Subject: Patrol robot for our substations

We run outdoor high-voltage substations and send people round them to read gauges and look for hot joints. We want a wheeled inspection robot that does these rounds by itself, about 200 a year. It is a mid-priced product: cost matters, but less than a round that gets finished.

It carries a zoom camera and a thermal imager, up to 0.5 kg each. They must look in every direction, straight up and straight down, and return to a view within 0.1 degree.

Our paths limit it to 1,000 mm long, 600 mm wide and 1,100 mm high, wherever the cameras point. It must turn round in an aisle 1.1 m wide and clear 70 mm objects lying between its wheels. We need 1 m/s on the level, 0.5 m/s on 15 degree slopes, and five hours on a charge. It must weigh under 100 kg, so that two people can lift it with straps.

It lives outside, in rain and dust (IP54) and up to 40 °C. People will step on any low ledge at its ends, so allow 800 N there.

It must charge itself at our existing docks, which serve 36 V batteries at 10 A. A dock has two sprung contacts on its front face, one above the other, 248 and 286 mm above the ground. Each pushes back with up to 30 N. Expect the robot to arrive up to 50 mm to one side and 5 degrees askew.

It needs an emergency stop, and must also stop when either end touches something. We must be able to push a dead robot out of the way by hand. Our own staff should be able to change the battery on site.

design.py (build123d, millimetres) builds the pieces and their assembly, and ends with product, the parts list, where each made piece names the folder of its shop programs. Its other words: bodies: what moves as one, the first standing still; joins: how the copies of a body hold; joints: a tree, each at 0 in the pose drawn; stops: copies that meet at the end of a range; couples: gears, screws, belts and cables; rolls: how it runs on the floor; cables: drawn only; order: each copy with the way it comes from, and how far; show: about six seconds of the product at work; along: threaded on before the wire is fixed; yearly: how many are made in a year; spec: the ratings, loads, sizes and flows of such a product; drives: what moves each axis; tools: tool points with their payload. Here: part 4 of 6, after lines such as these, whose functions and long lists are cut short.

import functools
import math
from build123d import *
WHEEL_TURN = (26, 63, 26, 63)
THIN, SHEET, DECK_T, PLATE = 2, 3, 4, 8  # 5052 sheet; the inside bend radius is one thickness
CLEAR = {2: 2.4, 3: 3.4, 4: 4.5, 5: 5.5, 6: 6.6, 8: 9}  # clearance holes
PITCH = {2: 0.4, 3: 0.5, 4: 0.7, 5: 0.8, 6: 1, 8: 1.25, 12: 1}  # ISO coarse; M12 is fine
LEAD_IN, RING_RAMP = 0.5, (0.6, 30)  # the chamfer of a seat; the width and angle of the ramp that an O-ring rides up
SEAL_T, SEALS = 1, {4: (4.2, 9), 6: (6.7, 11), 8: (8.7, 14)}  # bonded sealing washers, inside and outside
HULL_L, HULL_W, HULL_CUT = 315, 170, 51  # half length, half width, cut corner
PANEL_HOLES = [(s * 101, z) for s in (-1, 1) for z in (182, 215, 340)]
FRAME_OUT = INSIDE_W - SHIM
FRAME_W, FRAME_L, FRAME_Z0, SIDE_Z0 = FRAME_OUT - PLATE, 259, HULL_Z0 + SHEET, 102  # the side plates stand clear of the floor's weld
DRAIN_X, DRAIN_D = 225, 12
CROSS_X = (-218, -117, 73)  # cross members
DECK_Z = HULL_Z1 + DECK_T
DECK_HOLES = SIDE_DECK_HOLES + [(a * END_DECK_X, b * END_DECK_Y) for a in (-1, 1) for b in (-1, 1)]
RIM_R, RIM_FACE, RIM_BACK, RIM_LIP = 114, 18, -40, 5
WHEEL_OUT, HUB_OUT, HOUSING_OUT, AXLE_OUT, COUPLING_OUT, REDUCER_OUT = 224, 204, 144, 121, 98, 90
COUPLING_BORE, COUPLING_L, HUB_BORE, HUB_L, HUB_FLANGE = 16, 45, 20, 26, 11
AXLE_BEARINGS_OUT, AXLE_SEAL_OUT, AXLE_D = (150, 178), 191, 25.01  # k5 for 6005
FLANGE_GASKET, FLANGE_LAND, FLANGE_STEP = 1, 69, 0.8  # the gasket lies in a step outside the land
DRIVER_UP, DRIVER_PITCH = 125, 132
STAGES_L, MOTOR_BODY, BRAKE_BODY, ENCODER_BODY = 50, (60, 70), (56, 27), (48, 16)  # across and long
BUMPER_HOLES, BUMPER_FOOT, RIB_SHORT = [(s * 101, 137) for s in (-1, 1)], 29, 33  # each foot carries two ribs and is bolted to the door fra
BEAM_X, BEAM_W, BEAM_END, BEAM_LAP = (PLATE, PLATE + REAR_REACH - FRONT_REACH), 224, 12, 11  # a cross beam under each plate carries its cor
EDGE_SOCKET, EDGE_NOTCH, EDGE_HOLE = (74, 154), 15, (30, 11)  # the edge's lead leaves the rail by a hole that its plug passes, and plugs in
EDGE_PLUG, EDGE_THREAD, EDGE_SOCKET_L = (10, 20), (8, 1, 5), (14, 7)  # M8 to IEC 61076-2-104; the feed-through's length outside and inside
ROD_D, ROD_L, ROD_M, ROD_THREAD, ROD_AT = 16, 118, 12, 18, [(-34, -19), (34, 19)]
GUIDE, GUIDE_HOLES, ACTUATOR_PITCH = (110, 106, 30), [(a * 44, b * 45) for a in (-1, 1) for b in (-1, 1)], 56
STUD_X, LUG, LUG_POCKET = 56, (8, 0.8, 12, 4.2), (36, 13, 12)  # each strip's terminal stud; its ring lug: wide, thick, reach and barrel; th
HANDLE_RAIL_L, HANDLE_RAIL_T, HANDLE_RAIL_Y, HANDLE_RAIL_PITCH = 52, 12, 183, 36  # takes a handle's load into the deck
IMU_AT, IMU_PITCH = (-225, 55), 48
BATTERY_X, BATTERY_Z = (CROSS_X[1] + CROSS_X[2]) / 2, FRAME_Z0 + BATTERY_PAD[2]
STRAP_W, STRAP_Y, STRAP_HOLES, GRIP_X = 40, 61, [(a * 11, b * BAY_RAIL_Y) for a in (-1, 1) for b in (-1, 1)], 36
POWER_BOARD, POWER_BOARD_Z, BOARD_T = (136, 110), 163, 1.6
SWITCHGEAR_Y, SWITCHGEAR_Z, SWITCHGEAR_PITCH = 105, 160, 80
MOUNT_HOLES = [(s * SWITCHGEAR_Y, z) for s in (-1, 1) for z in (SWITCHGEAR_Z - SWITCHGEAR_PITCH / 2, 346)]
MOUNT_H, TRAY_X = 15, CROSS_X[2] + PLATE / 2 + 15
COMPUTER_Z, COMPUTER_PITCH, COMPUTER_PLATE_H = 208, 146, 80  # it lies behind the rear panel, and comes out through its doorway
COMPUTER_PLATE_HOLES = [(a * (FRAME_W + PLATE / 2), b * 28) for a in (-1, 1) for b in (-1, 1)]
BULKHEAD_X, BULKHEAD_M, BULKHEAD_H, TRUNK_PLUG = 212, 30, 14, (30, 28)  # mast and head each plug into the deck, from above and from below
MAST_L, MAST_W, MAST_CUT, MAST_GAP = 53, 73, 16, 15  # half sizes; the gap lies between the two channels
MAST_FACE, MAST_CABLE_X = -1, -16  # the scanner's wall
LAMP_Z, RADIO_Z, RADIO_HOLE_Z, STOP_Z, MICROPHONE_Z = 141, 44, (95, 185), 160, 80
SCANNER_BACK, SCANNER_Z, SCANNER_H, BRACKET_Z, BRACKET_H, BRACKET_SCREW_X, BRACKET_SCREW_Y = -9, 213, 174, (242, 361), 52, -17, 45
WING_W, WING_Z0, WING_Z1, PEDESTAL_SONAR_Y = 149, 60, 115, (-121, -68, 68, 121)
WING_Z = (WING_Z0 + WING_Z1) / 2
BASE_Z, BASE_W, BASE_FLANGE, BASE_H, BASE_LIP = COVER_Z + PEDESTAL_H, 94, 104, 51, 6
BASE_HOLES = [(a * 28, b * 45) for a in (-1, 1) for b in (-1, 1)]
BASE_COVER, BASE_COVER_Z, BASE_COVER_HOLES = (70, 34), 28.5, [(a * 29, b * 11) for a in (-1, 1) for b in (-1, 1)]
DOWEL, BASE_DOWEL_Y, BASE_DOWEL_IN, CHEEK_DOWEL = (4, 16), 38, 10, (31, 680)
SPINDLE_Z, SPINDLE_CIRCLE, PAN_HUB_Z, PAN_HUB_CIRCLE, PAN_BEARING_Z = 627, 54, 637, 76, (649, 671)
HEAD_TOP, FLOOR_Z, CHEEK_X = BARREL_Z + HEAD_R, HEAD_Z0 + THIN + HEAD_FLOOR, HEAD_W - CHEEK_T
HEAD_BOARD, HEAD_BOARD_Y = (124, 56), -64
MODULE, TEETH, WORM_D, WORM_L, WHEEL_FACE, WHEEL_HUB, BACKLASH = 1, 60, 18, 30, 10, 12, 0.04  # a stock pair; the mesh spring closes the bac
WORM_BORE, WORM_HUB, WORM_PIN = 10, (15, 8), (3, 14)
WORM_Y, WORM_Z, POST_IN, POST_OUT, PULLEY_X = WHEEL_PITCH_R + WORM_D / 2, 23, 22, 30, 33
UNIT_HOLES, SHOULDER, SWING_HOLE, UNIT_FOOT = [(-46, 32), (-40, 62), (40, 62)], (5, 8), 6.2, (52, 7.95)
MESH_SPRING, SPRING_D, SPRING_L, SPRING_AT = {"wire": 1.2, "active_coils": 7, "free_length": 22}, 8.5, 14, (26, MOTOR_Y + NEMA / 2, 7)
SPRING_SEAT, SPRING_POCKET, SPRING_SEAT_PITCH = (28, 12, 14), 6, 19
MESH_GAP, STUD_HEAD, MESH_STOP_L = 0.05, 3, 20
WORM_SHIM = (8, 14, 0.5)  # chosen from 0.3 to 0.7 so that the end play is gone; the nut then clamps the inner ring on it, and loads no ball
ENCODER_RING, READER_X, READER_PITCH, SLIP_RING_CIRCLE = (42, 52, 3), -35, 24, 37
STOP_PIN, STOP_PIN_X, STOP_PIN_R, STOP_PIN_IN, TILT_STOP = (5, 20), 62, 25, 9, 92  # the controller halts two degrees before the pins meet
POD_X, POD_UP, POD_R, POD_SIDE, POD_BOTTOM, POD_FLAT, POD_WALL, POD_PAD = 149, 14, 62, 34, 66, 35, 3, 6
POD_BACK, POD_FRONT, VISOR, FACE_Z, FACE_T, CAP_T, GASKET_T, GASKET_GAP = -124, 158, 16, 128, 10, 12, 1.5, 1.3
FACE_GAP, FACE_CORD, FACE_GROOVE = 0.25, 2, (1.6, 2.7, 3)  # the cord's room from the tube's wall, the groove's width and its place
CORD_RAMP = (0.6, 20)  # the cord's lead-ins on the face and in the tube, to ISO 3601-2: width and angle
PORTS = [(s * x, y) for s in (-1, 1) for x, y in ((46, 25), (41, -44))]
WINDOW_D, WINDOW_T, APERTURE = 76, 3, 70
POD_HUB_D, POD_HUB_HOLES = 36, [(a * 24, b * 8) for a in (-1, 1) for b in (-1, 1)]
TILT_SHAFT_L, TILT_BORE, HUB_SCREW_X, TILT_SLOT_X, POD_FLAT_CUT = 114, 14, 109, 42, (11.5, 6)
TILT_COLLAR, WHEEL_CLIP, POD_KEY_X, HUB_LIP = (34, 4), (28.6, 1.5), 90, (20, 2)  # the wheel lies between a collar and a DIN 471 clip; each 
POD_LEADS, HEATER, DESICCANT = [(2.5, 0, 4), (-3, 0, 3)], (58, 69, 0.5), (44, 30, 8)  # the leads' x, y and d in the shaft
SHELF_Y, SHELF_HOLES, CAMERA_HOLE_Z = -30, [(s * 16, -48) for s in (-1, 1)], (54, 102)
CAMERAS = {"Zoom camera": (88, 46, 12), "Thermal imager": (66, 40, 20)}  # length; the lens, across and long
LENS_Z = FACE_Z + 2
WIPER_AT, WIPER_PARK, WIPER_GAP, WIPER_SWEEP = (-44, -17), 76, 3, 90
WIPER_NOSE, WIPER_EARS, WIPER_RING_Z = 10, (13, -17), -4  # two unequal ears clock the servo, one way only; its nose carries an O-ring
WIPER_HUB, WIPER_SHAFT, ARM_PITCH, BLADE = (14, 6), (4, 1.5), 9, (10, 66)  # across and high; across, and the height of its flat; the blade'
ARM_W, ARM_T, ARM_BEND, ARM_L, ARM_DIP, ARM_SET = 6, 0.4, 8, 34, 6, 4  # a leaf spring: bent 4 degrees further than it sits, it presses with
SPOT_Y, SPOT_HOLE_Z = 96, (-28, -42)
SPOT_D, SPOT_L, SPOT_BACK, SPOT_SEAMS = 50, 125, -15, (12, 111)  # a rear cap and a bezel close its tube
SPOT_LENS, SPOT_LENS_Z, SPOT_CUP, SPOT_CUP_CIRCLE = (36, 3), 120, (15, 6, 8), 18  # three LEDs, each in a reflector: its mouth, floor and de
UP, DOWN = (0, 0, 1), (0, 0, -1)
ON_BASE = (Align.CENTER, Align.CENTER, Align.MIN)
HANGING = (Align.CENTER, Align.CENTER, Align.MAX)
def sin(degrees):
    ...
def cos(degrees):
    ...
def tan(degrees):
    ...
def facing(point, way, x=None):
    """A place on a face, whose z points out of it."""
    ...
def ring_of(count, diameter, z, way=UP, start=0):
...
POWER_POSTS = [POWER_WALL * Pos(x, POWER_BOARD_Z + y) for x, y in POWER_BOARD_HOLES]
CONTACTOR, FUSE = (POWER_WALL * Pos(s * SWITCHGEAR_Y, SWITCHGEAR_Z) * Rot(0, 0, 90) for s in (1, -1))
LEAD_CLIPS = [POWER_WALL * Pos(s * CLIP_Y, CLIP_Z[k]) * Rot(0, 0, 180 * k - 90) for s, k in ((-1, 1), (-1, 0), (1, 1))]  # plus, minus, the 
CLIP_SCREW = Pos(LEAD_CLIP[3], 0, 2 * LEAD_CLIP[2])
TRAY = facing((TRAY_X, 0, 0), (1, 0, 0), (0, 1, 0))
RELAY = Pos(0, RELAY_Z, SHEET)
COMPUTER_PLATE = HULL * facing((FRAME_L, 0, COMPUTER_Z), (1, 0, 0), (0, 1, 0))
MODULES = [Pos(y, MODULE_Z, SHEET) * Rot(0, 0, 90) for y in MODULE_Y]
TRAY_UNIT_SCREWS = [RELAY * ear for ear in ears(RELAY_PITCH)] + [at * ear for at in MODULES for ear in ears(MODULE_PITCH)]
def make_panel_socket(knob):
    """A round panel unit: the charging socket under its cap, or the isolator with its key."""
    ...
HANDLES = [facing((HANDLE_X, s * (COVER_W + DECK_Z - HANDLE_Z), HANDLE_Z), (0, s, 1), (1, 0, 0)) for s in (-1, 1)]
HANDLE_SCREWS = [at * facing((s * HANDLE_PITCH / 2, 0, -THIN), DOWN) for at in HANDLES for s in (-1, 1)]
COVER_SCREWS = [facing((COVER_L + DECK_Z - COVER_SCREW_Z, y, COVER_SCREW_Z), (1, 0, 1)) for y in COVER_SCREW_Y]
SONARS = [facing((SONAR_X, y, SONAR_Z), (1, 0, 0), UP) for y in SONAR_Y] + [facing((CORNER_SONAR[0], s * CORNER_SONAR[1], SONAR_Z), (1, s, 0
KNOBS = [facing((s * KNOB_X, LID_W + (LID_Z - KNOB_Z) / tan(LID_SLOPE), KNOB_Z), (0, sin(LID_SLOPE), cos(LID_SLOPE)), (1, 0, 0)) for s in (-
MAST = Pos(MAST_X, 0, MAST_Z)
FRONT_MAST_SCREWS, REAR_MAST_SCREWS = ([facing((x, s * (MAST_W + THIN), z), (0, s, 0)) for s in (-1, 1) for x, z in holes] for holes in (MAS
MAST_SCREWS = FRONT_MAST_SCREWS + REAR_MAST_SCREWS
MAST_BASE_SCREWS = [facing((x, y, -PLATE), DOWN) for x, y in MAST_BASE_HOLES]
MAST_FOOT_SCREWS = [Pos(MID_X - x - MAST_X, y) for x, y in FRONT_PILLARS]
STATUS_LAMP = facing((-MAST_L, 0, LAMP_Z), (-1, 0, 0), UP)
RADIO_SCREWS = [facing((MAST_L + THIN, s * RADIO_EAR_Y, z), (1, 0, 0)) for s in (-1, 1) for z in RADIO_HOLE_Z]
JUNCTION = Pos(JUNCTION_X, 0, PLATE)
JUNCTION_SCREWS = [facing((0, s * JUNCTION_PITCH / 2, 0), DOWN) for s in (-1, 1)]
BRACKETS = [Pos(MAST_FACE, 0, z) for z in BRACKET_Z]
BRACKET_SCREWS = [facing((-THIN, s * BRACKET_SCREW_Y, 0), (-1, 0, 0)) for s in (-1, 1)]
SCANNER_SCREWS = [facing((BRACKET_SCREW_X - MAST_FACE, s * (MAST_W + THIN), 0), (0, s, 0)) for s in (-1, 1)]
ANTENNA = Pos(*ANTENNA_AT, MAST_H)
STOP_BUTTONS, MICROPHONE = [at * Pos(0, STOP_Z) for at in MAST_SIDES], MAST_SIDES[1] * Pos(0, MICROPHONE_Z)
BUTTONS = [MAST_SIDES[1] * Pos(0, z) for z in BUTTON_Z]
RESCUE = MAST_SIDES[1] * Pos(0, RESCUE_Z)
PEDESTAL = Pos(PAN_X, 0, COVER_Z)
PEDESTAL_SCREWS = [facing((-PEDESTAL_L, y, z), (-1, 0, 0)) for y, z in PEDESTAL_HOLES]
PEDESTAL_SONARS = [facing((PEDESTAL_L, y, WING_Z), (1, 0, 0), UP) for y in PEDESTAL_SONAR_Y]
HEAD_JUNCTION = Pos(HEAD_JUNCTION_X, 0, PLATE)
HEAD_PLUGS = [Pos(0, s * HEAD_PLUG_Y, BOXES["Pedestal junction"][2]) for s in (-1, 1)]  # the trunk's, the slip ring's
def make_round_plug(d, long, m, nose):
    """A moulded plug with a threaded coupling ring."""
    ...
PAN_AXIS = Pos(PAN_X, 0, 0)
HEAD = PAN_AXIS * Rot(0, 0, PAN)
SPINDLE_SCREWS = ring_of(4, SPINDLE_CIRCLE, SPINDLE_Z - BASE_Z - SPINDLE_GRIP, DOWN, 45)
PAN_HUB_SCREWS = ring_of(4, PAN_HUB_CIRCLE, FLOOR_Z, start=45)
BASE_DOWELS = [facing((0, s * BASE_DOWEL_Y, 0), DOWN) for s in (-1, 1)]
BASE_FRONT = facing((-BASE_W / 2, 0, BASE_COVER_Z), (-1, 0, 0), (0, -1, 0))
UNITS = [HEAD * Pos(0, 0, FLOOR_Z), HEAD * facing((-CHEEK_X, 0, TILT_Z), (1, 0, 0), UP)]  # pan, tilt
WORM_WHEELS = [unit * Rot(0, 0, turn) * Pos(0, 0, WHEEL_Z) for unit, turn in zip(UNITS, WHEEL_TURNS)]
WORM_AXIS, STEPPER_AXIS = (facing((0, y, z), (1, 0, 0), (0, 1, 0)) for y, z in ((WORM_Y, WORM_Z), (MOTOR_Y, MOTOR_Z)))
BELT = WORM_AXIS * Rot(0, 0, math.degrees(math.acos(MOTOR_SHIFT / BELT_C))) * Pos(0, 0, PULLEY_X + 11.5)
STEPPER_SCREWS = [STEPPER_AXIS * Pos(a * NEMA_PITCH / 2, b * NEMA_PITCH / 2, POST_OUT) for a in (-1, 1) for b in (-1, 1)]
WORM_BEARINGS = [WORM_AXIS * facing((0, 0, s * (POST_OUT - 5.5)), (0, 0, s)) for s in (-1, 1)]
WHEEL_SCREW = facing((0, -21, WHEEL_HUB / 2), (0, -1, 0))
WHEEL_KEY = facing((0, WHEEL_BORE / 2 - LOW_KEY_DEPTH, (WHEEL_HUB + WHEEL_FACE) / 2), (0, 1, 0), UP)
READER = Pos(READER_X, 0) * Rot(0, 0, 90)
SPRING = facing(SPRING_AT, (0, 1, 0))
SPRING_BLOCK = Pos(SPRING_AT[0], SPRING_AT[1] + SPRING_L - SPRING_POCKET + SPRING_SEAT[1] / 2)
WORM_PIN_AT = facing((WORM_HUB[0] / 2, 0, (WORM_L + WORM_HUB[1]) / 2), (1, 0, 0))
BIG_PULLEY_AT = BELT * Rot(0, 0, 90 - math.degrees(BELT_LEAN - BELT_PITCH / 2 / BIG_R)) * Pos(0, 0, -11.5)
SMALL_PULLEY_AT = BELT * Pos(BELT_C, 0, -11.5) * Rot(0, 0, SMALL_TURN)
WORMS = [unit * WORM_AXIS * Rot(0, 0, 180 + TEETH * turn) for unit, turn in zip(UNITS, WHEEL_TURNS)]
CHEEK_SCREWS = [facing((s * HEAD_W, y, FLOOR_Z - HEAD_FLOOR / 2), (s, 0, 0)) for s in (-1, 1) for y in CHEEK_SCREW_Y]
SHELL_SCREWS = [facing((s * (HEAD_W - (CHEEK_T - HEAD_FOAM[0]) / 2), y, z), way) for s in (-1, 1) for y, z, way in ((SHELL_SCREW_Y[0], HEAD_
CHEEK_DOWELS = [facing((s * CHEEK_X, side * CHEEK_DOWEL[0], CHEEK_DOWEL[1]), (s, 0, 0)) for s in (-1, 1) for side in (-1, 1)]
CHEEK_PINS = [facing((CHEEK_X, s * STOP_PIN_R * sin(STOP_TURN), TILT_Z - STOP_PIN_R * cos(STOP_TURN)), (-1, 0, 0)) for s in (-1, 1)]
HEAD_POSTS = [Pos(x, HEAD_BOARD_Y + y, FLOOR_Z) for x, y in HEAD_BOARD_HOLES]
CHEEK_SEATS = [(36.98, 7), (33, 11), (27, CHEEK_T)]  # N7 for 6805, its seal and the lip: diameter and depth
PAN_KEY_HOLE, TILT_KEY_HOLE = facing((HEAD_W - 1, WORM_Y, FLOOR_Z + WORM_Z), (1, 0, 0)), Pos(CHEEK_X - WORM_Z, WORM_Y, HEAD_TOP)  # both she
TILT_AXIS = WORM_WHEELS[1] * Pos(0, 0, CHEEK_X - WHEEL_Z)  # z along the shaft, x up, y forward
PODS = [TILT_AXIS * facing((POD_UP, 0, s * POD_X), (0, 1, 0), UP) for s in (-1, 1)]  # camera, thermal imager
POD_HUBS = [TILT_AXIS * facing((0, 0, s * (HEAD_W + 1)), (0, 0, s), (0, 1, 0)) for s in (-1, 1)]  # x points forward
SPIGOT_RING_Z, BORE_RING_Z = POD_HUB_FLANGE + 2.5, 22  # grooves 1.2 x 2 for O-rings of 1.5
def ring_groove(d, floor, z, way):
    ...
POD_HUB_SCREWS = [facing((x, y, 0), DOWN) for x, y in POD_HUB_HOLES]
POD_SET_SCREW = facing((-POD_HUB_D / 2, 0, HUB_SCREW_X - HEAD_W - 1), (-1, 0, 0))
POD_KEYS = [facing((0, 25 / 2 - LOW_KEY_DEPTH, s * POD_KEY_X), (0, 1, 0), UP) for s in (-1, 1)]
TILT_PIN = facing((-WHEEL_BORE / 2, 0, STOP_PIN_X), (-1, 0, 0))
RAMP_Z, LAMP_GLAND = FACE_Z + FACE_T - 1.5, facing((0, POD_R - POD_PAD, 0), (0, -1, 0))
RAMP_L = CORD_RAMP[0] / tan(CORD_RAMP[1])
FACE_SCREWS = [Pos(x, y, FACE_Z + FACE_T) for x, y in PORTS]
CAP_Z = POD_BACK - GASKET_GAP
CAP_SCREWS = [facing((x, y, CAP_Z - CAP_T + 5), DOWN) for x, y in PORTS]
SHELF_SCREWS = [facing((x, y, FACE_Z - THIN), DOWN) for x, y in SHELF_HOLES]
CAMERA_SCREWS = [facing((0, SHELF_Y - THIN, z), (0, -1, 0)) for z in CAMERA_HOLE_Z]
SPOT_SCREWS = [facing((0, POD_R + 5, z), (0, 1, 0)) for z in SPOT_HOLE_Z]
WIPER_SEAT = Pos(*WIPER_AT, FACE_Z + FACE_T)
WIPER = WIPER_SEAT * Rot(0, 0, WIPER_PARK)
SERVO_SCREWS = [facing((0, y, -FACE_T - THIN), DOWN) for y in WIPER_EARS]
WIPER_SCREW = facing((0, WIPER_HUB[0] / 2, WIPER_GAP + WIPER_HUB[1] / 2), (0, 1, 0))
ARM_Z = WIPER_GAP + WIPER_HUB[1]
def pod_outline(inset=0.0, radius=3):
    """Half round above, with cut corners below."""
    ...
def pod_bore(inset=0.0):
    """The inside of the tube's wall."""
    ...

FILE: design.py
def pod_profile():
    """The extrusion: four screw ports, a pad for the hub in each side and a rib for the lamp."""
    with BuildSketch() as profile:
        add(pod_outline())
        add(pod_bore(), mode=Mode.SUBTRACT)
        with Locations(*[(s * (POD_R - POD_PAD / 2 - 0.5), -POD_UP + 1) for s in (-1, 1)]):
            Rectangle(POD_PAD - 1, 42)
        with Locations((0, POD_R - POD_PAD)):
            Rectangle(16, POD_PAD - 1.5, align=(Align.CENTER, Align.MIN))
        for x, y in PORTS:
            with Locations(Location((x, y), math.degrees(math.atan2(y, x)))):
                Circle(4.5)
                Rectangle(8, 7, align=(Align.MIN, Align.CENTER))
                Circle((4 - PITCH[4]) / 2, mode=Mode.SUBTRACT)
    return profile.sketch


def make_pod_tube(s):
    """s is the side on which the pod sits; its hub goes into the other wall."""
    hub = facing((-s * POD_R, -POD_UP, 0), (-s, 0, 0), UP)
    with BuildPart() as tube:
        with BuildSketch(Plane.XY.offset(POD_BACK)):
            add(pod_profile())
        extrude(amount=POD_FRONT - POD_BACK + 25)
        split(bisect_by=Plane((0, 0, POD_FRONT), z_dir=(0, -sin(VISOR), cos(VISOR))), keep=Keep.BOTTOM)
        with BuildSketch(Plane.XY.offset(FACE_Z)):
            add(pod_bore())
        extrude(amount=60, mode=Mode.SUBTRACT)
        mouth = Pos(0, 0, RAMP_Z) * pod_bore(-CORD_RAMP[0])  # the cord passes the visor free, and rides up a ramp
        extrude(mouth, amount=60, dir=UP, mode=Mode.SUBTRACT)
        extrude(mouth, amount=-RAMP_L, taper=CORD_RAMP[1], mode=Mode.SUBTRACT)
        drill([Pos(x, y, FACE_Z) for x, y in PORTS] + [facing((x, y, POD_BACK), DOWN) for x, y in PORTS], 4, 13)
        seat([hub], POD_HUB_D, POD_PAD + 1, RING_RAMP)
        drill([hub * Pos(x, y) for x, y in POD_HUB_HOLES], 4, POD_PAD)
        if s < 0:
            drill([at * Pos(0, 0, -4) for at in SPOT_SCREWS], 4, POD_PAD + 1)
            drill([LAMP_GLAND], 8, POD_PAD)
    return tube.part


def make_camera_tube():
    return make_pod_tube(-1)


def make_thermal_tube():
    return make_pod_tube(1)


def groove_floor():
    return pod_bore(FACE_GROOVE[0])


def make_face_cord():
    path = pod_bore(FACE_GROOVE[0] / 2).wire()
    with BuildPart() as cord:
        with BuildSketch(Plane(path @ 0, z_dir=path % 0)):
            Circle(FACE_CORD / 2)
        sweep(path=path)
    return cord.part


def make_pod_face(wiper):
    with BuildPart() as face:
        extrude(pod_bore(FACE_GAP), amount=FACE_T)
        back = face.faces().sort_by(Axis.Z)[0]
        chamfer(back.edges(), CORD_RAMP[0], RAMP_L, reference=back)  # the cord rides up this end into its groove
        with BuildSketch(Plane.XY.offset(FACE_GROOVE[2])):
            add(pod_outline())
            add(groove_floor(), mode=Mode.SUBTRACT)
        extrude(amount=FACE_GROOVE[1], mode=Mode.SUBTRACT)
        drill([Pos(0, 0, FACE_T)], WINDOW_D + 0.3, WINDOW_T)
        drill([Pos(0, 0, FACE_T)], APERTURE, FACE_T)
        drill([Pos(x, y, FACE_T) for x, y in PORTS], CLEAR[4], FACE_T)
        tap([facing((x, y, 0), DOWN) for x, y in SHELF_HOLES], 3, 5.5)
        if wiper:
            seat([facing((*WIPER_AT, 0), DOWN)], WIPER_NOSE, FACE_T, RING_RAMP)
            tap([Pos(*WIPER_AT, FACE_T + THIN) * at for at in SERVO_SCREWS], 3, 5.5)
    return face.part


def make_camera_face():
    return make_pod_face(True)


def make_thermal_face():
    return make_pod_face(False)


CAP_POCKET = (14, 9)  # inset and depth
CAP_ROUND = 5


def make_pod_cap():
    with BuildPart() as cap:
        extrude(pod_outline(0, CAP_ROUND + 1), amount=-CAP_T)
        fillet(cap.edges().group_by(Axis.Z)[0], CAP_ROUND)
        extrude(pod_outline(CAP_POCKET[0] + 2, 7), amount=-CAP_POCKET[1], mode=Mode.SUBTRACT)
        drill(PORTS, CLEAR[4], CAP_T)
        drill([facing((x, y, -CAP_T), DOWN) for x, y in PORTS], 8, 5)
    return cap.part


def make_pod_gasket():
    with BuildPart() as gasket:
        with BuildSketch():
            add(pod_outline(0.2, CAP_ROUND + 1))
            add(pod_outline(CAP_POCKET[0] + 2, 7), mode=Mode.SUBTRACT)
            with Locations(*PORTS):
                Circle(CLEAR[4] / 2, mode=Mode.SUBTRACT)
        extrude(amount=GASKET_T)
    return gasket.part


def make_camera_shelf():
    top = Plane((0, SHELF_Y - THIN, FACE_Z - 2 * THIN), UP, (0, 1, 0))
    with BuildPart() as shelf:
        with BuildSketch(top):
            Rectangle(90, 52, align=(Align.MAX, Align.CENTER))
        extrude(amount=THIN)
        flange(fold(top, (0, 0), 0, 52, -90, THIN), 22, 52, THIN)
        drill(SHELF_SCREWS + CAMERA_SCREWS, CLEAR[3], THIN)
    return shelf.part


def make_camera(name):
    """A block camera on its shelf, with its lens toward the window."""
    long, lens_d, lens_l = CAMERAS[name]
    with BuildPart() as camera:
        with Locations((0, 0, LENS_Z - lens_l)):
            Box(50, -2 * SHELF_Y, long, align=HANGING)
            Cylinder(lens_d / 2, lens_l, align=ON_BASE)
        drill([at * Pos(0, 0, -THIN) for at in CAMERA_SCREWS], 3, 6)
        plugs(name)
    return camera.part


def make_window_ring():
    with BuildPart() as ring:
        revolve(section(sleeve(46, WINDOW_D, WINDOW_T)), Axis.Z)
    return ring.part


def make_spot_lamp():
    body, bezel, (mouth, floor, deep) = Pos(0, SPOT_Y, SPOT_BACK), SPOT_LENS[0] + 0.6, SPOT_CUP
    seams = [point for z in SPOT_SEAMS for point in ring_groove(SPOT_D, SPOT_D - 1.2, z, 0.4)]
    with BuildPart() as lamp:
        with Locations(body):
            add(make_turned([(0, 0), (SPOT_D, 0, 3), *seams, (SPOT_D, SPOT_L, 2), (bezel, SPOT_L, 1.5), (bezel, SPOT_LENS_Z), (0, SPOT_LENS_Z)]))
        cut_at([body * at for at in ring_of(3, SPOT_CUP_CIRCLE, SPOT_LENS_Z, start=90)], [(0, 0), (mouth, 0), (floor, -deep), (0, -deep)])
        with BuildSketch(Plane.YZ):
            Polygon((POD_R - 1, -50), (POD_R + 5, -50), (POD_R + 5, -18), (SPOT_Y - 20, -10), (SPOT_Y - 20, 60), (POD_R - 1, 70), align=None)
        extrude(amount=8, both=True)
        Cylinder(POD_R, 200, mode=Mode.SUBTRACT)
        drill(SPOT_SCREWS, CLEAR[4], 7)
    return lamp.part


def make_wiper_motor():
    nose = WIPER_NOSE - 0.05
    with BuildPart() as motor:
        revolve(section([(0, -55), (18, -55), (18, -FACE_T), (nose, -FACE_T), *ring_groove(nose, WIPER_NOSE - 2.4, WIPER_RING_Z, 1), (nose, 0, 0.4), (4.05, 0), (4.05, -20), (0, -20)]), Axis.Z)
        with BuildSketch(Plane.XY.offset(-FACE_T)):
            with Locations((0, sum(WIPER_EARS) / 2)):
                SlotCenterToCenter(WIPER_EARS[0] - WIPER_EARS[1], 7, rotation=90)
        extrude(amount=-THIN)
        drill(SERVO_SCREWS, CLEAR[3], THIN)
    return motor.part


def make_wiper_shaft():
    d, flat = WIPER_SHAFT
    with BuildPart() as shaft:
        revolve(section([(0, -20), (d - 0.02, -20), (d - 0.02, ARM_Z - 0.3, 0.3), (0, ARM_Z - 0.3)]), Axis.Z)
        with Locations((0, flat, WIPER_GAP)):
            Box(d, d, ARM_Z, align=(Align.CENTER, Align.MIN, Align.MIN), mode=Mode.SUBTRACT)
    return shaft.part


def make_wiper_hub():
    with BuildPart() as hub:
        with BuildSketch(Plane.XY.offset(WIPER_GAP)):
            Circle(WIPER_HUB[0] / 2)
            Circle(WIPER_SHAFT[0] / 2, mode=Mode.SUBTRACT)
        extrude(amount=WIPER_HUB[1])
        drill(ears(ARM_PITCH, ARM_Z), 2, WIPER_HUB[1])
        drill([WIPER_SCREW], 3, WIPER_HUB[0] / 2)
    return hub.part


def make_wiper_arm():
    root = Plane.XY.offset(ARM_Z)
    with BuildPart() as arm:
        with BuildSketch(root):
            Rectangle(2 * ARM_BEND, ARM_W)
            with GridLocations(ARM_PITCH, 1, 2, 1):
                Circle(CLEAR[2] / 2, mode=Mode.SUBTRACT)
        extrude(amount=ARM_T)
        flange(fold(root, (ARM_BEND, 0), 0, ARM_W, -ARM_DIP, ARM_T, 5 * ARM_T), ARM_L, ARM_W, ARM_T)
    return arm.part


def make_wiper_blade():
    """A thin lip under a stiff back, with a saddle in the middle for the arm."""
    half, middle = [(0.3, 0), (0.3, 2), (1.5, 2.6), (1.5, 4.6)], sum(BLADE) / 2
    under_arm = lambda x: (x, ARM_Z - (x - ARM_BEND - 5 * ARM_T * tan(ARM_DIP / 2)) * tan(ARM_DIP))
    with BuildPart() as blade:
        with BuildSketch(Plane.YZ.offset(BLADE[0])):
            Polygon(*half, *[(-y, z) for y, z in half[::-1]], align=None)
        extrude(amount=BLADE[1] - BLADE[0])
        with BuildSketch(Plane.XZ):
            Polygon((middle - 4, 3), (middle + 4, 3), under_arm(middle + 4), under_arm(middle - 4), align=None)
        extrude(amount=ARM_W / 2, both=True)
    return blade.part


def make_lamp_gland():
    with BuildPart() as gland:
        revolve(section([(3.5, -5), (8, -5, 0.5), (8, 0), (10, 0), (10, 13, 2), (3.5, 13)]), Axis.Z)
        with Locations((0, 0, 0), (0, 0, 6)):
            add(make_nut(8, 11, 4))
    return gland.part


def make_slab(size, corner=4):
    with BuildPart() as slab:
        with BuildSketch():
            RectangleRounded(*size[:2], corner)
        extrude(amount=size[2])
    return slab.part


# ==== Where the copies sit
def each(*levels):
    """Every place that comes of one step from each level; a level is a place or a list of places."""
    places = [Location()]
    for level in levels:
        places = [at * step for at in places for step in (level if isinstance(level, list) else [level])]
    return places


def up(z):
    return Pos(0, 0, z)


def spots(points):
    return [Pos(*point) for point in points]


def on_hub(r):
    """A pulley's set screw."""
    return facing((r, 0, 3.5), (1, 0, 0))


OVER, HALF_TURN = Rot(180, 0, 0), [Pos(), Rot(0, 0, 180)]
CLINCHED = up(-THIN - SHEET) * OVER  # from a screw to its nut, behind the sheet
BUMPER_FEET = [Pos(0, y) for y, _ in BUMPER_HOLES]
RIBS = [Pos(0, y) for y in RIB_Y]
EDGE_SOCKETS = each(ENDS, PANEL, Pos(*EDGE_SOCKET))
WHEELS = [at * Rot(0, 0, turn) for at, turn in zip(DRIVES, WHEEL_TURN)]
WHEEL_MOTORS = [at * Rot(0, 0, turn) for at, turn in zip(each(DRIVES, up(REDUCER_OUT), MOTOR_AXIS, up(STAGES_L)), (90, -90) * 2)]  # their leads leave toward the rear
SCANNER = MAST * Pos(SCANNER_BACK, 0, SCANNER_Z)
TILT_BEARINGS = [TILT_AXIS * facing((0, 0, s * CHEEK_X), (0, 0, s)) for s in (-1, 1)]
WINDOW_Z = FACE_Z + FACE_T - WINDOW_T

AT = {
    # Hull and frame
    "Hull floor": each(HULL),
    "Drain valve": each(HULL, HALF_TURN, Pos(DRAIN_X, 0, FRAME_Z0)),
    "Near hull side": each(HULL),
    "Far hull side": each(HULL),
    "Front panel": each(ENDS[0], PANEL),
    "Rear panel": each(ENDS[1], PANEL),
    "Door frame": each(ENDS, PANEL),
    "Door seal": each(ENDS, PANEL),
    "Panel screw": each(ENDS, PANEL, spots(PANEL_HOLES)),
    "Near side plate": each(HULL),
    "Far side plate": each(HULL),
    "Cross member": each([Pos(x, 0) for x in CROSS_X]),
    "Frame screw": each(HULL, NEAR_FRAME_SCREWS + FAR_FRAME_SCREWS),
    "Frame shim": each(DRIVES, up(FRAME_OUT)),
    "Deck": each(HULL),
    "Deck seal": each(HULL),
    "Coaming": each(Pos(BATTERY_X, 0), HALF_TURN),
    "Bulkhead": each(BULKHEADS),
    "Bulkhead nut": each(BULKHEADS, up(-DECK_T - 5)),
    "Upper plug": each(BULKHEADS, up(BULKHEAD_H)),
    "Lower plug": each(BULKHEADS, OVER, up(BULKHEAD_H)),
    "Fan": each(FANS),
    "Fan rotor": each(FANS),
    "Fan filter": each(FANS, FAN_MOUTH),
    "Air outlet": each(OUTLETS),
    "Vent screw": each(OUTLETS + FANS, VENT_SCREWS, up(DECK_T)),
    "Deck washer": each(HULL, up(DECK_Z), spots(DECK_HOLES)),
    "Deck screw": each(HULL, up(DECK_Z + SEAL_T), spots(DECK_HOLES)),
    "Pillar": each(FRONT_POSTS),
    "Pedestal pillar": each(REAR_POSTS),
    "Pillar washer": each(PILLAR_SCREWS + PEDESTAL_BOLTS),
    "Pillar screw": each(PILLAR_SCREWS, up(SEAL_T)),
    "Charging socket": each(HULL, SOCKET),
    "Isolator": each(HULL, ISOLATOR),
    "Socket nut": each(HULL, [SOCKET, ISOLATOR], up(-SHEET - 5)),
    # Bumpers
    "Front bumper": each(BUMPERS[0]),
    "Rear bumper": each(BUMPERS[1]),
    "Bumper foot": each(BUMPERS, BUMPER_FEET),
    "Front rib": each(BUMPERS[0], RIBS),
    "Rear rib": each(BUMPERS[1], RIBS),
    "Bumper beam": [at * Pos(x, 0) for at, x in zip(BUMPERS, BEAM_X)],
    "Bumper rail": each(BUMPER_ARCS),
    "Safety edge": each(BUMPER_ARCS),
    "Edge screw": each(BUMPER_ARCS, EDGE_SCREWS),
    "Edge socket": each(EDGE_SOCKETS),
    "Edge socket nut": each(EDGE_SOCKETS, up(-SHEET), OVER),
    "Edge plug": each(EDGE_SOCKETS, up(EDGE_SOCKET_L[0])),
    "Panel plug": each(EDGE_SOCKETS, OVER, up(EDGE_SOCKET_L[1] + EDGE_THREAD[2])),
    "Bumper bolt": [at for end, grip in zip(ENDS, (PLATE + SHEET, PLATE)) for at in each(end, PANEL, spots(BUMPER_HOLES), up(grip))],
    # Wheel drives
    "Reducer": each(DRIVES, up(REDUCER_OUT)),
    "Reducer shaft": each(WHEELS, up(REDUCER_OUT)),
    "Wheel motor": each(WHEEL_MOTORS),
    "Wheel brake": [at * up(MOTOR_BODY[1]) * Rot(0, 0, turn) for at, turn in zip(WHEEL_MOTORS, (-90, 90) * 2)],  # their leads leave outward
    "Wheel encoder": each(WHEEL_MOTORS, up(MOTOR_BODY[1] + BRAKE_BODY[1])),
    "Coupling": each(WHEELS, up(COUPLING_OUT)),
    "Coupling screw": each(WHEELS, up(COUPLING_OUT), COUPLING_SCREW),
    "Motor adapter": each(DRIVES, up(REDUCER_OUT)),
    "Reducer screw": each(DRIVES, up(REDUCER_OUT), REDUCER_SCREWS),
    "Adapter screw": each(DRIVES, ADAPTER_SCREWS),
    "Servo driver": each(DRIVES, DRIVER),
    "Driver screw": each(DRIVES, DRIVER, ears(DRIVER_PITCH)),
    "Bearing housing": each(DRIVES, up(HOUSING_OUT)),
    "Flange gasket": each(DRIVES, up(HULL_W + (FLANGE_STEP - FLANGE_GASKET) / 2)),
    "Housing washer": each(DRIVES, HOUSING_SCREWS),
    "Housing screw": each(DRIVES, HOUSING_SCREWS, up(SEAL_T)),
    "Axle seal": each(DRIVES, up(AXLE_SEAL_OUT + 7), OVER),
    "Axle": each(WHEELS, up(AXLE_OUT)),
    "Axle inner ring": each(WHEELS, [up(z) for z in AXLE_BEARINGS_OUT]),
    "Axle outer ring": each(DRIVES, [up(z) for z in AXLE_BEARINGS_OUT]),
    "Axle spacer": each(DRIVES, up(AXLE_BEARINGS_OUT[0] + 12)),
    "Axle clip": each(WHEELS, up(AXLE_BEARINGS_OUT[0] - 1.2)),
    "Housing clip": each(DRIVES, up(AXLE_BEARINGS_OUT[0] - 1.75)),
    "Coupling key": each(WHEELS, up(AXLE_OUT), AXLE_KEYS[5]),
    "Hub key": each(WHEELS, up(AXLE_OUT), AXLE_KEYS[6]),
    "Wheel hub": each(WHEELS, up(HUB_OUT)),
    "Hub washer": each(WHEELS, up(HUB_OUT + HUB_L)),
    "Hub screw": each(WHEELS, up(HUB_OUT + HUB_L + HUB_WASHER[2][1])),
    "Rim": each(WHEELS, up(WHEEL_OUT)),
    "Tyre": each(WHEELS, up(WHEEL_OUT + (RIM_FACE + RIM_BACK) / 2)),
    "Valve": each(WHEELS, up(WHEEL_OUT), VALVE),
    "Valve seal": each(WHEELS, up(WHEEL_OUT), VALVE, up(VALVE_SEAT)),
    "Valve nut": each(WHEELS, up(WHEEL_OUT), VALVE, OVER),
    "Wheel bolt": each(WHEELS, up(WHEEL_OUT), WHEEL_BOLTS),
    # Charging slide
    "Charge block": each(CHARGER),
    "Charge strip": each(CHARGER, STRIPS),
    "Strip screw": each(CHARGER, STRIP_SCREWS),
    "Strip stud": each(CHARGER, STRIPS, STRIP_STUD),
    "Strip lug": each(CHARGER, STRIPS, STRIP_LUG),
    "Strip nut": each(CHARGER, STRIPS, STRIP_LUG, up(LUG[1])),
    "Guide rod": each(CHARGER, spots(ROD_AT)),
    "Rod bung": each(CHARGER, spots(ROD_AT), [up(ROD_THREAD), up(-ROD_L) * OVER]),
    "Rod clip": each(CHARGER, spots(ROD_AT), up(ROD_STOP - 1)),
    "Charge guide": each(CHARGER, up(-SHEET)),
    "Rod gasket": each(CHARGER, up(-SHEET - (FLANGE_STEP + FLANGE_GASKET) / 2)),
    "Guide screw": each(CHARGER, spots(GUIDE_HOLES)),
    "Actuator": each(CHARGER, ACTUATOR),
    "Actuator rod": each(CHARGER),
    "Actuator screw": each(CHARGER, ACTUATOR, ears(ACTUATOR_PITCH)),
    "Strip socket": each(CHARGER, STRIP_SOCKETS),
    "Strip socket screw": each(CHARGER, STRIP_SOCKETS, TERMINAL_SCREWS),
    "Slide guard": each(CHARGER),
    "Guard screw": each(CHARGER, GUARD_SCREWS),
    "Block washer": each(CHARGER, up(12)),
    "Block screw": each(CHARGER, up(15)),
    # Supply and electronics
    "Battery": each(Pos(BATTERY_X, 0, BATTERY_Z)),
    "Lead clip": each(LEAD_CLIPS),
    "Lead clip screw": each(LEAD_CLIPS, CLIP_SCREW),
    "Battery pad": each(Pos(BATTERY_X, 0, FRAME_Z0), HALF_TURN, Pos(0, 85)),
    "Battery rail": each(BAY_RAILS),
    "Battery rail screw": each(BAY_RAILS, BAY_RAIL_ENDS, up(PLATE)),
    "Battery strap": each(STRAP),
    "Battery screw": each(STRAP, HALF_TURN, Pos(0, STRAP_Y, SHEET)),
    "Strap screw": each(STRAP, spots(STRAP_HOLES), up(SHEET)),
    "Power post": each(POWER_POSTS),
    "Power board": each(POWER_WALL, Pos(0, POWER_BOARD_Z, 10)),
    "Power board screw": each(POWER_POSTS, up(10 + BOARD_T)),
    "Contactor": each(CONTACTOR),
    "Main fuse": each(FUSE),
    "Switchgear screw": each([CONTACTOR, FUSE], ears(SWITCHGEAR_PITCH)),
    "Rubber mount": each(TRAY, spots(MOUNT_HOLES), up(-MOUNT_H)),
    "Tray": each(TRAY),
    "Tray nut": each(TRAY, TRAY_UNIT_SCREWS, CLINCHED),
    "Tray screw": each(TRAY, spots(MOUNT_HOLES), up(SHEET)),
    "Safety relay": each(TRAY, RELAY),
    "Computer plate": each(COMPUTER_PLATE),
    "Computer nut": each(COMPUTER_PLATE, ears(COMPUTER_PITCH, 0), OVER),
    "Computer plate screw": each(COMPUTER_PLATE, spots(COMPUTER_PLATE_HOLES), up(SHEET)),
    "Computer": each(COMPUTER_PLATE, up(SHEET)),
    "Computer screw": each(COMPUTER_PLATE, up(SHEET), ears(COMPUTER_PITCH)),
    "Motion controller": each(TRAY, MODULES[0]),
    "Network switch": each(TRAY, MODULES[1]),
    "Converter": each(TRAY, MODULES[2]),
    "Module screw": each(TRAY, TRAY_UNIT_SCREWS),
    "Inertial unit": each(IMU),
    "Inertial unit screw": each(IMU, ears(IMU_PITCH)),
    # Covers
    "Sonar rail": each(ENDS),
    "Sonar": each(ENDS, SONARS) + each(PEDESTAL, PEDESTAL_SONARS),
    "Sonar nut": each(ENDS, SONARS, up(-THIN - 4)) + each(PEDESTAL, PEDESTAL_SONARS, up(-SHEET - 4)),
    "Baffle": each(ENDS[0]),
    "Fan baffle": each(ENDS[1]),
    "Foot screw": each(FOOT_SCREWS),
    "Cover rail": each(HULL),
    "Lid rail": each(HULL, HALF_TURN),
    "Rail screw": each(RAIL_SCREWS),
    "Front cover": each(ENDS[0]),
    "Rear cover": each(ENDS[1]),
    "Cover screw": each(HULL, COVER_SCREWS),
    "Handle": each(ENDS, HANDLES),
    "Handle rail": each(HANDLE_RAILS),
    "Handle screw": each(ENDS, HANDLE_SCREWS, up(HANDLE_RAIL_T)),
    "Handle rail screw": each(HANDLE_RAILS, HANDLE_RAIL_SCREWS),
    "Lid": each(HULL),
    "Lid seal": each(Pos(BATTERY_X, 0)),
    "Knob": each(HULL, HALF_TURN, KNOBS),
    # Mast
    "Mast base": each(MAST),
    "Front channel": each(MAST),
    "Rear channel": each(MAST),
    "Mast step": each(MAST),
    "Front channel nut": each(MAST, FRONT_MAST_SCREWS, CLINCHED),

    "Rear channel nut": each(MAST, REAR_MAST_SCREWS + RADIO_SCREWS, CLINCHED),
    "Step nut": each(MAST, BRACKETS, BRACKET_SCREWS, CLINCHED),
    "Mast junction": each(MAST, JUNCTION),
    "Junction screw": each(MAST, JUNCTION, JUNCTION_SCREWS, up(PLATE)),
    "Foot grommet": each(MAST, Pos(MAST_CABLE_X, 0)),
    "Mast foot": each(MAST),
    "Mast base screw": each(MAST, MAST_BASE_SCREWS),
    "Mast foot screw": each(MAST, MAST_FOOT_SCREWS),
    "Near mast side": each(MAST),
    "Far mast side": each(MAST),
    "Mast screw": each(MAST, MAST_SCREWS),
    "Scanner bracket": each(MAST, BRACKETS),
    "Bracket screw": each(MAST, BRACKETS, BRACKET_SCREWS),
    "Scanner back": each(SCANNER),
    "Scanner case": each(SCANNER),
    "Scanner hood": each(SCANNER),
    "Scanner window": each(SCANNER),
    "Scanner screw": each(MAST, BRACKETS, SCANNER_SCREWS),
    "Radio": each(MAST, Pos(MAST_L, 0, RADIO_Z)),
    "Radio screw": each(MAST, RADIO_SCREWS),
    "Antenna": each(MAST, ANTENNA),
    "Antenna whip": each(MAST, ANTENNA),
    "Antenna nut": each(MAST, ANTENNA, up(-SHEET - 4)),
    "Lamp body": each(MAST, STATUS_LAMP),
    "Lamp dome": each(MAST, STATUS_LAMP, up(12)),
    "Lamp nut": each(MAST, STATUS_LAMP, up(-SHEET - 5)),
    "Stop body": each(MAST, STOP_BUTTONS),
    "Stop head": each(MAST, STOP_BUTTONS),
    "Stop nut": each(MAST, STOP_BUTTONS, Rot(0, 0, 90), up(-THIN - 5)),
    "Push button": each(MAST, BUTTONS),
    "Button nut": each(MAST, BUTTONS, up(-THIN - 3)),
    "Rescue socket": each(MAST, RESCUE),
    "Rescue nut": each(MAST, RESCUE, up(-THIN - 3)),
    "Microphone": each(MAST, MICROPHONE),
    "Microphone nut": each(MAST, MICROPHONE, up(-THIN - 4)),
    # Pedestal
    "Pedestal floor": each(PEDESTAL),
    "Pedestal core": each(PEDESTAL),
    "Pedestal junction": each(PEDESTAL, HEAD_JUNCTION),
    "Pedestal junction screw": each(PEDESTAL, HEAD_JUNCTION, JUNCTION_SCREWS, up(PLATE)),
    "Head plug": each(PEDESTAL, HEAD_JUNCTION, HEAD_PLUGS),
    "Wing": each(PEDESTAL, up(WING_Z), [Pos(), OVER], Pos(0, WING_W)),
    "Pedestal back": each(PEDESTAL),
    "Pedestal frame": each(PEDESTAL),
    "Pedestal panel": each(PEDESTAL),
    "Pedestal screw": each(PEDESTAL, PEDESTAL_SCREWS),
    "Pedestal bolt": each(PEDESTAL_BOLTS, up(SEAL_T)),
    # Pan joint
    "Pan base": each(PAN_AXIS, up(BASE_Z)),
    "Base cover": each(PAN_AXIS, up(BASE_Z), BASE_FRONT),
    "Base cover screw": each(PAN_AXIS, up(BASE_Z), BASE_FRONT, spots(BASE_COVER_HOLES), up(THIN)),
    "Base dowel": each(PAN_AXIS, up(BASE_Z), BASE_DOWELS, up(-BASE_DOWEL_IN)),
    "Base bush": each(PAN_AXIS, up(BASE_Z)),
    "Base screw": each(PAN_AXIS, spots(BASE_HOLES), up(BASE_Z - SHEET), OVER),
    "Base nut": each(PAN_AXIS, spots(BASE_HOLES), up(BASE_Z + BASE_LIP)),
    "Pan spindle": each(PAN_AXIS, up(SPINDLE_Z)),
    "Spindle screw": each(PAN_AXIS, up(BASE_Z), SPINDLE_SCREWS),
    "Pan hub": each(HEAD, up(PAN_HUB_Z)),
    "Pan inner ring": each(PAN_AXIS, [up(z) for z in PAN_BEARING_Z]),
    "Pan outer ring": each(HEAD, [up(z) for z in PAN_BEARING_Z]),
    "Pan spacer": each(HEAD, up(PAN_BEARING_Z[0] + 10)),
    "Pan inner spacer": each(PAN_AXIS, up(PAN_BEARING_Z[0] + 10)),
    "Pan clip": each(HEAD, up(PAN_BEARING_Z[0] - 2)),
    "Pan seal": each(HEAD, up(PAN_HUB_Z + 1)),
    "Slotted nut": each(PAN_AXIS, up(PAN_BEARING_Z[1] + 10)),
    "Slip ring": each(WORM_WHEELS[0], up(WHEEL_HUB + WHEEL_FACE)),
    "Slip ring rotor": each(HEAD, up(FLOOR_Z + WORM_Z + WHEEL_FACE / 2)),
    "Slip ring screw": each(WORM_WHEELS[0], ring_of(3, SLIP_RING_CIRCLE, WHEEL_HUB + WHEEL_FACE + 2.5, start=30)),
    # Worm units, pan then tilt
    "Worm wheel": each(WORM_WHEELS),
    "Wheel screw": each(WORM_WHEELS, WHEEL_SCREW, up(1)),
    "Wheel key": each(WORM_WHEELS, WHEEL_KEY),
    "Wheel clip": each(WORM_WHEELS[1], up(-WHEEL_CLIP[1])),
    "Encoder ring": each(WORM_WHEELS, up(WHEEL_HUB - ENCODER_RING[2])),
    "Worm bracket": each(UNITS),
    "Unit screw": each(UNITS[0], spots(UNIT_HOLES)),
    "Tilt unit screw": each(UNITS[1], spots(UNIT_HOLES)),
    "Spring stud": each(UNITS, SPRING),
    "Mesh spring": each(UNITS, SPRING),
    "Spring seat": each(UNITS, SPRING_BLOCK),
    "Spring seat screw": each(UNITS, SPRING_BLOCK, ears(SPRING_SEAT_PITCH, SPRING_SEAT[2])),
    "Mesh stop": each(UNITS, SPRING, up(STUD_HEAD + MESH_GAP + MESH_STOP_L)),
    "Mesh stop nut": each(UNITS, SPRING, up(SPRING_L - SPRING_POCKET + SPRING_SEAT[1])),
    "Worm": each(WORMS),
    "Worm shaft": each(WORMS),
    "Worm pin": each(WORMS, WORM_PIN_AT, up(-(WORM_HUB[0] + WORM_PIN[1]) / 2)),
    "Worm inner ring": each(UNITS, WORM_BEARINGS),
    "Worm outer ring": each(UNITS, WORM_BEARINGS),
    "Worm clip": each(UNITS, WORM_BEARINGS[1], up(7)),
    "Worm nut": each(UNITS, WORM_BEARINGS[0], up(7)),
    "Worm shim": each(UNITS, WORM_BEARINGS[0], up(-WORM_SHIM[2])),
    "Large pulley": each(UNITS, BIG_PULLEY_AT),
    "Large pulley screw": each(UNITS, BIG_PULLEY_AT, on_hub(9)),
    "Small pulley": each(UNITS, SMALL_PULLEY_AT),
    "Small pulley screw": each(UNITS, SMALL_PULLEY_AT, on_hub(8)),
    "Belt": each(UNITS, BELT),
    "Stepper": each(UNITS, STEPPER_AXIS, up(POST_IN)),
    "Stepper shaft": each(UNITS, SMALL_PULLEY_AT, up(POST_IN - PULLEY_X)),
    "Stepper screw": each(UNITS, STEPPER_SCREWS),
    "Encoder reader": each(UNITS, READER),
    "Reader screw": each(UNITS, READER, ears(READER_PITCH)),
    # Head
    "Head floor": each(HEAD),
    "Pan hub screw": each(HEAD, PAN_HUB_SCREWS),
    "Head post": each(HEAD, HEAD_POSTS),
    "Head board": each(HEAD, Pos(0, HEAD_BOARD_Y, FLOOR_Z + 8)),
    "Head board screw": each(HEAD, HEAD_POSTS, up(8 + BOARD_T)),
    "Drive cheek": each(HEAD),
    "Plain cheek": each(HEAD),
    "Cheek screw": each(HEAD, CHEEK_SCREWS),
    "Cheek dowel": each(HEAD, CHEEK_DOWELS, up(-DOWEL[1] / 2)),
    "Cheek pin": each(HEAD, CHEEK_PINS, up(-STOP_PIN_IN)),
    "Cheek seal": each(HEAD, HALF_TURN[::-1]),
    "Ridge seal": each(HEAD, up(HEAD_TOP)),
    "Head shell": each(HEAD, HALF_TURN),
    "Shell screw": each(HEAD, HALF_TURN, SHELL_SCREWS),
    "Key plug": each(HEAD, PAN_KEY_HOLE) + each(HEAD, HALF_TURN, TILT_KEY_HOLE),
    "Tilt shaft": each(TILT_AXIS),
    "Tilt pin": each(TILT_AXIS, TILT_PIN, up(-7)),
    "Shaft bung": each(TILT_AXIS, [Pos(), OVER], up(TILT_SHAFT_L)),
    "Tilt inner ring": each(TILT_BEARINGS),
    "Tilt outer ring": each(TILT_BEARINGS),
    "Tilt seal": each(TILT_BEARINGS, up(CHEEK_SEATS[1][1]), OVER),
    # Pods: the camera's, then the thermal imager's
    "Pod hub": each(POD_HUBS),
    "Pod key": each(TILT_AXIS, POD_KEYS),
    "Spigot ring": each(POD_HUBS, up(SPIGOT_RING_Z)),
    "Bore ring": each(POD_HUBS, up(BORE_RING_Z)),
    "Pod hub screw": each(POD_HUBS, POD_HUB_SCREWS),
    "Pod set screw": each(POD_HUBS, POD_SET_SCREW, up(1.5)),
    "Camera tube": each(PODS[0]),
    "Thermal tube": each(PODS[1]),
    "Camera face": each(PODS[0], up(FACE_Z)),
    "Thermal face": each(PODS[1], up(FACE_Z)),
    "Face cord": each(PODS, up(FACE_Z + FACE_GROOVE[2] + FACE_GROOVE[1] / 2)),
    "Face washer": each(PODS, FACE_SCREWS),
    "Face screw": each(PODS, FACE_SCREWS, up(SEAL_T)),
    "Camera window": each(PODS[0], up(WINDOW_Z)),
    "Window ring": each(PODS[1], up(WINDOW_Z)),
    "Thermal window": each(PODS[1], up(WINDOW_Z - 2)),
    "Window heater": each(PODS, up(WINDOW_Z - HEATER[2])),
    "Camera shelf": each(PODS),
    "Shelf screw": each(PODS, SHELF_SCREWS),
    "Zoom camera": each(PODS[0]),
    "Thermal imager": each(PODS[1]),
    "Camera screw": each(PODS, CAMERA_SCREWS),
    "Pod gasket": each(PODS, up((POD_BACK + CAP_Z - GASKET_T) / 2)),
    "Pod cap": each(PODS, up(CAP_Z)),
    "Desiccant": each(PODS, up(CAP_Z - CAP_POCKET[1])),
    "Cap screw": each(PODS, CAP_SCREWS),
    "Spot lamp": each(PODS[0]),
    "Spot lens": each(PODS[0], Pos(0, SPOT_Y, SPOT_BACK + SPOT_LENS_Z)),
    "Lamp gland": each(PODS[0], LAMP_GLAND),
    "Spot screw": each(PODS[0], SPOT_SCREWS),
    "Wiper motor": each(PODS[0], WIPER_SEAT),
    "Servo ring": each(PODS[0], WIPER_SEAT, up(WIPER_RING_Z)),
    "Servo screw": each(PODS[0], WIPER_SEAT, SERVO_SCREWS),
    "Wiper shaft": each(PODS[0], WIPER),
    "Wiper hub": each(PODS[0], WIPER),
    "Wiper arm": each(PODS[0], WIPER),
    "Wiper screw": each(PODS[0], WIPER, WIPER_SCREW, up(-0.5)),
    "Arm screw": each(PODS[0], WIPER, ears(ARM_PITCH, ARM_Z + ARM_T)),
    "Wiper blade": each(PODS[0], WIPER),
}

# Every screw without a lock nut, and the slotted nut, goes in with sealing thread locker, which is not drawn
SCREWS = {
    "Panel screw": "ISO7380 M5x12", "Frame screw": "ISO10642 M4x16", "Deck screw": "ISO7380 M4x12", "Pillar screw": "ISO7380 M8x20", "Edge screw": "ISO7380 M4x8",
    "Bumper bolt": "ISO4762 M8x25", "Coupling screw": "ISO4026 M5x8", "Reducer screw": "ISO4762 M5x55", "Adapter screw": "ISO10642 M5x20", "Driver screw": "ISO4762 M4x8",
    "Housing screw": "ISO4762 M6x35", "Hub screw": "ISO10642 M8x20", "Wheel bolt": "ISO4017 M8x20", "Strip screw": "ISO10642 M4x16", "Guide screw": "ISO7380 M5x16",
    "Actuator screw": "ISO4762 M4x12", "Block screw": "ISO4762 M6x25", "Battery screw": "ISO4762 M6x10", "Strap screw": "ISO4762 M5x16", "Power board screw": "ISO4762 M4x8",
    "Switchgear screw": "ISO4762 M4x10", "Tray screw": "ISO7380 M4x8", "Module screw": "ISO4762 M4x8", "Inertial unit screw": "ISO4762 M4x6", "Foot screw": "ISO7380 M4x6",
    "Rail screw": "ISO10642 M4x12", "Cover screw": "ISO7380 M4x8", "Handle screw": "ISO7380 M4x20", "Handle rail screw": "ISO7380 M4x10", "Mast base screw": "ISO10642 M6x16",
    "Mast foot screw": "ISO10642 M8x25", "Mast screw": "ISO7380 M4x8", "Bracket screw": "ISO7380 M5x8", "Scanner screw": "ISO7380 M5x10", "Radio screw": "ISO7380 M4x8",
    "Pedestal screw": "ISO7380 M3x6", "Pedestal bolt": "ISO4017 M8x100", "Base screw": "ISO4762 M6x20", "Spindle screw": "ISO4762 M5x16",
    "Slip ring screw": "ISO4762 M3x8", "Wheel screw": "ISO4026 M5x8", "Large pulley screw": "ISO4026 M4x5", "Small pulley screw": "ISO4026 M3x6",
    "Stepper screw": "ISO4762 M3x12", "Pan hub screw": "ISO10642 M4x20", "Head board screw": "ISO4762 M3x6", "Cheek screw": "ISO10642 M4x20", "Shell screw": "ISO7380 M3x8",
    "Pod hub screw": "ISO10642 M4x12", "Pod set screw": "ISO4026 M5x8", "Face screw": "ISO7380 M4x20", "Shelf screw": "ISO4762 M3x6", "Camera screw": "ISO4762 M3x6",
    "Cap screw": "ISO4762 M4x20", "Spot screw": "ISO7380 M4x10", "Wiper screw": "ISO4026 M3x5", "Base cover screw": "ISO7380 M3x8", "Spring stud": "ISO4762 M3x6",
    "Spring seat screw": "ISO4762 M3x20", "Reader screw": "ISO7380 M3x8", "Arm screw": "ISO4762 M2x4", "Battery rail screw": "ISO4762 M5x20",
    "Computer plate screw": "ISO7380 M4x12", "Computer screw": "ISO4762 M4x8", "Vent screw": "ISO7380 M3x10", "Junction screw": "ISO10642 M4x16",
    "Servo screw": "ISO4762 M3x6", "Mesh stop": "ISO4026 M5x20", "Pedestal junction screw": "ISO10642 M4x16",
    "Strip stud": "ISO10642 M4x14", "Strip socket screw": "ISO4762 M3x25", "Guard screw": "ISO7380 M4x12", "Lead clip screw": "ISO7380 M4x10",
}


def placed(piece, name):
    return [at * piece for at in AT[name]]


def screws(name):
    return placed(make_screw(SCREWS[name]), name)


if __name__ == "__main__":
    assembly = Compound(children=[
        *placed(make_hull_floor(), "Hull floor"),  # Hull floor
        *placed(make_drain_valve(), "Drain valve"),  # Drain valve
        *placed(make_near_hull_side(), "Near hull side"),  # Near hull side
        *placed(make_far_hull_side(), "Far hull side"),  # Far hull side
        *placed(make_front_panel(), "Front panel"),  # Front panel
        *placed(make_rear_panel(), "Rear panel"),  # Rear panel
        *placed(make_door_frame(), "Door frame"),  # Door frame
        *placed(make_door_seal(), "Door seal"),  # Door seal
        *screws("Panel screw"),  # Panel screw
        *placed(make_near_side_plate(), "Near side plate"),  # Near side plate
        *placed(make_far_side_plate(), "Far side plate"),  # Far side plate
        *placed(make_cross_member(), "Cross member"),  # Cross member
        *screws("Frame screw"),  # Frame screw
        *placed(make_frame_shim(), "Frame shim"),  # Frame shim
        *placed(make_deck(), "Deck"),  # Deck
        *placed(make_deck_seal(), "Deck seal"),  # Deck seal
        *placed(make_coaming(), "Coaming"),  # Coaming
        *placed(make_bulkhead(), "Bulkhead"),  # Bulkhead
        *placed(make_nut(BULKHEAD_M, 36, 5), "Bulkhead nut"),  # Bulkhead nut
        *placed(make_trunk_plug(), "Upper plug"),  # Upper plug
        *placed(make_trunk_plug(), "Lower plug"),  # Lower plug
        *placed(make_fan(), "Fan"),  # Fan
        *placed(make_fan_rotor(), "Fan rotor"),  # Fan rotor
        *placed(make_fan_filter(), "Fan filter"),  # Fan filter
        *placed(make_air_outlet(), "Air outlet"),  # Air outlet
        *screws("Vent screw"),  # Vent screw
        *placed(make_sealing_washer(4), "Deck washer"),  # Deck washer
        *screws("Deck screw"),  # Deck screw
        *placed(make_pillar(), "Pillar"),  # Pillar
        *placed(make_pedestal_pillar(), "Pedestal pillar"),  # Pedestal pillar
        *placed(make_sealing_washer(8), "Pillar washer"),  # Pillar washer
        *screws("Pillar screw"),  # Pillar screw
        *placed(make_panel_socket(False), "Charging socket"),  # Charging socket
        *placed(make_panel_socket(True), "Isolator"),  # Isolator
        *placed(make_nut(30, 36, 5), "Socket nut"),  # Socket nut
        *placed(make_front_bumper(), "Front bumper"),  # Front bumper
        *placed(make_rear_bumper(), "Rear bumper"),  # Rear bumper
        *placed(make_bumper_foot(), "Bumper foot"),  # Bumper foot
        *placed(make_front_rib(), "Front rib"),  # Front rib
        *placed(make_rear_rib(), "Rear rib"),  # Rear rib
        *placed(make_bumper_beam(), "Bumper beam"),  # Bumper beam
        *placed(make_bumper_rail(), "Bumper rail"),  # Bumper rail
        *placed(make_safety_edge(), "Safety edge"),  # Safety edge
        *screws("Edge screw"),  # Edge screw
        *placed(make_edge_socket(), "Edge socket"),  # Edge socket
        *placed(make_nut(EDGE_THREAD[0], 11, 3), "Edge socket nut"),  # Edge socket nut
        *placed(make_round_plug(*EDGE_PLUG, *EDGE_THREAD[::2]), "Edge plug"),  # Edge plug
        *placed(make_panel_plug(), "Panel plug"),  # Panel plug
        *screws("Bumper bolt"),  # Bumper bolt
        *placed(make_reducer(), "Reducer"),  # Reducer
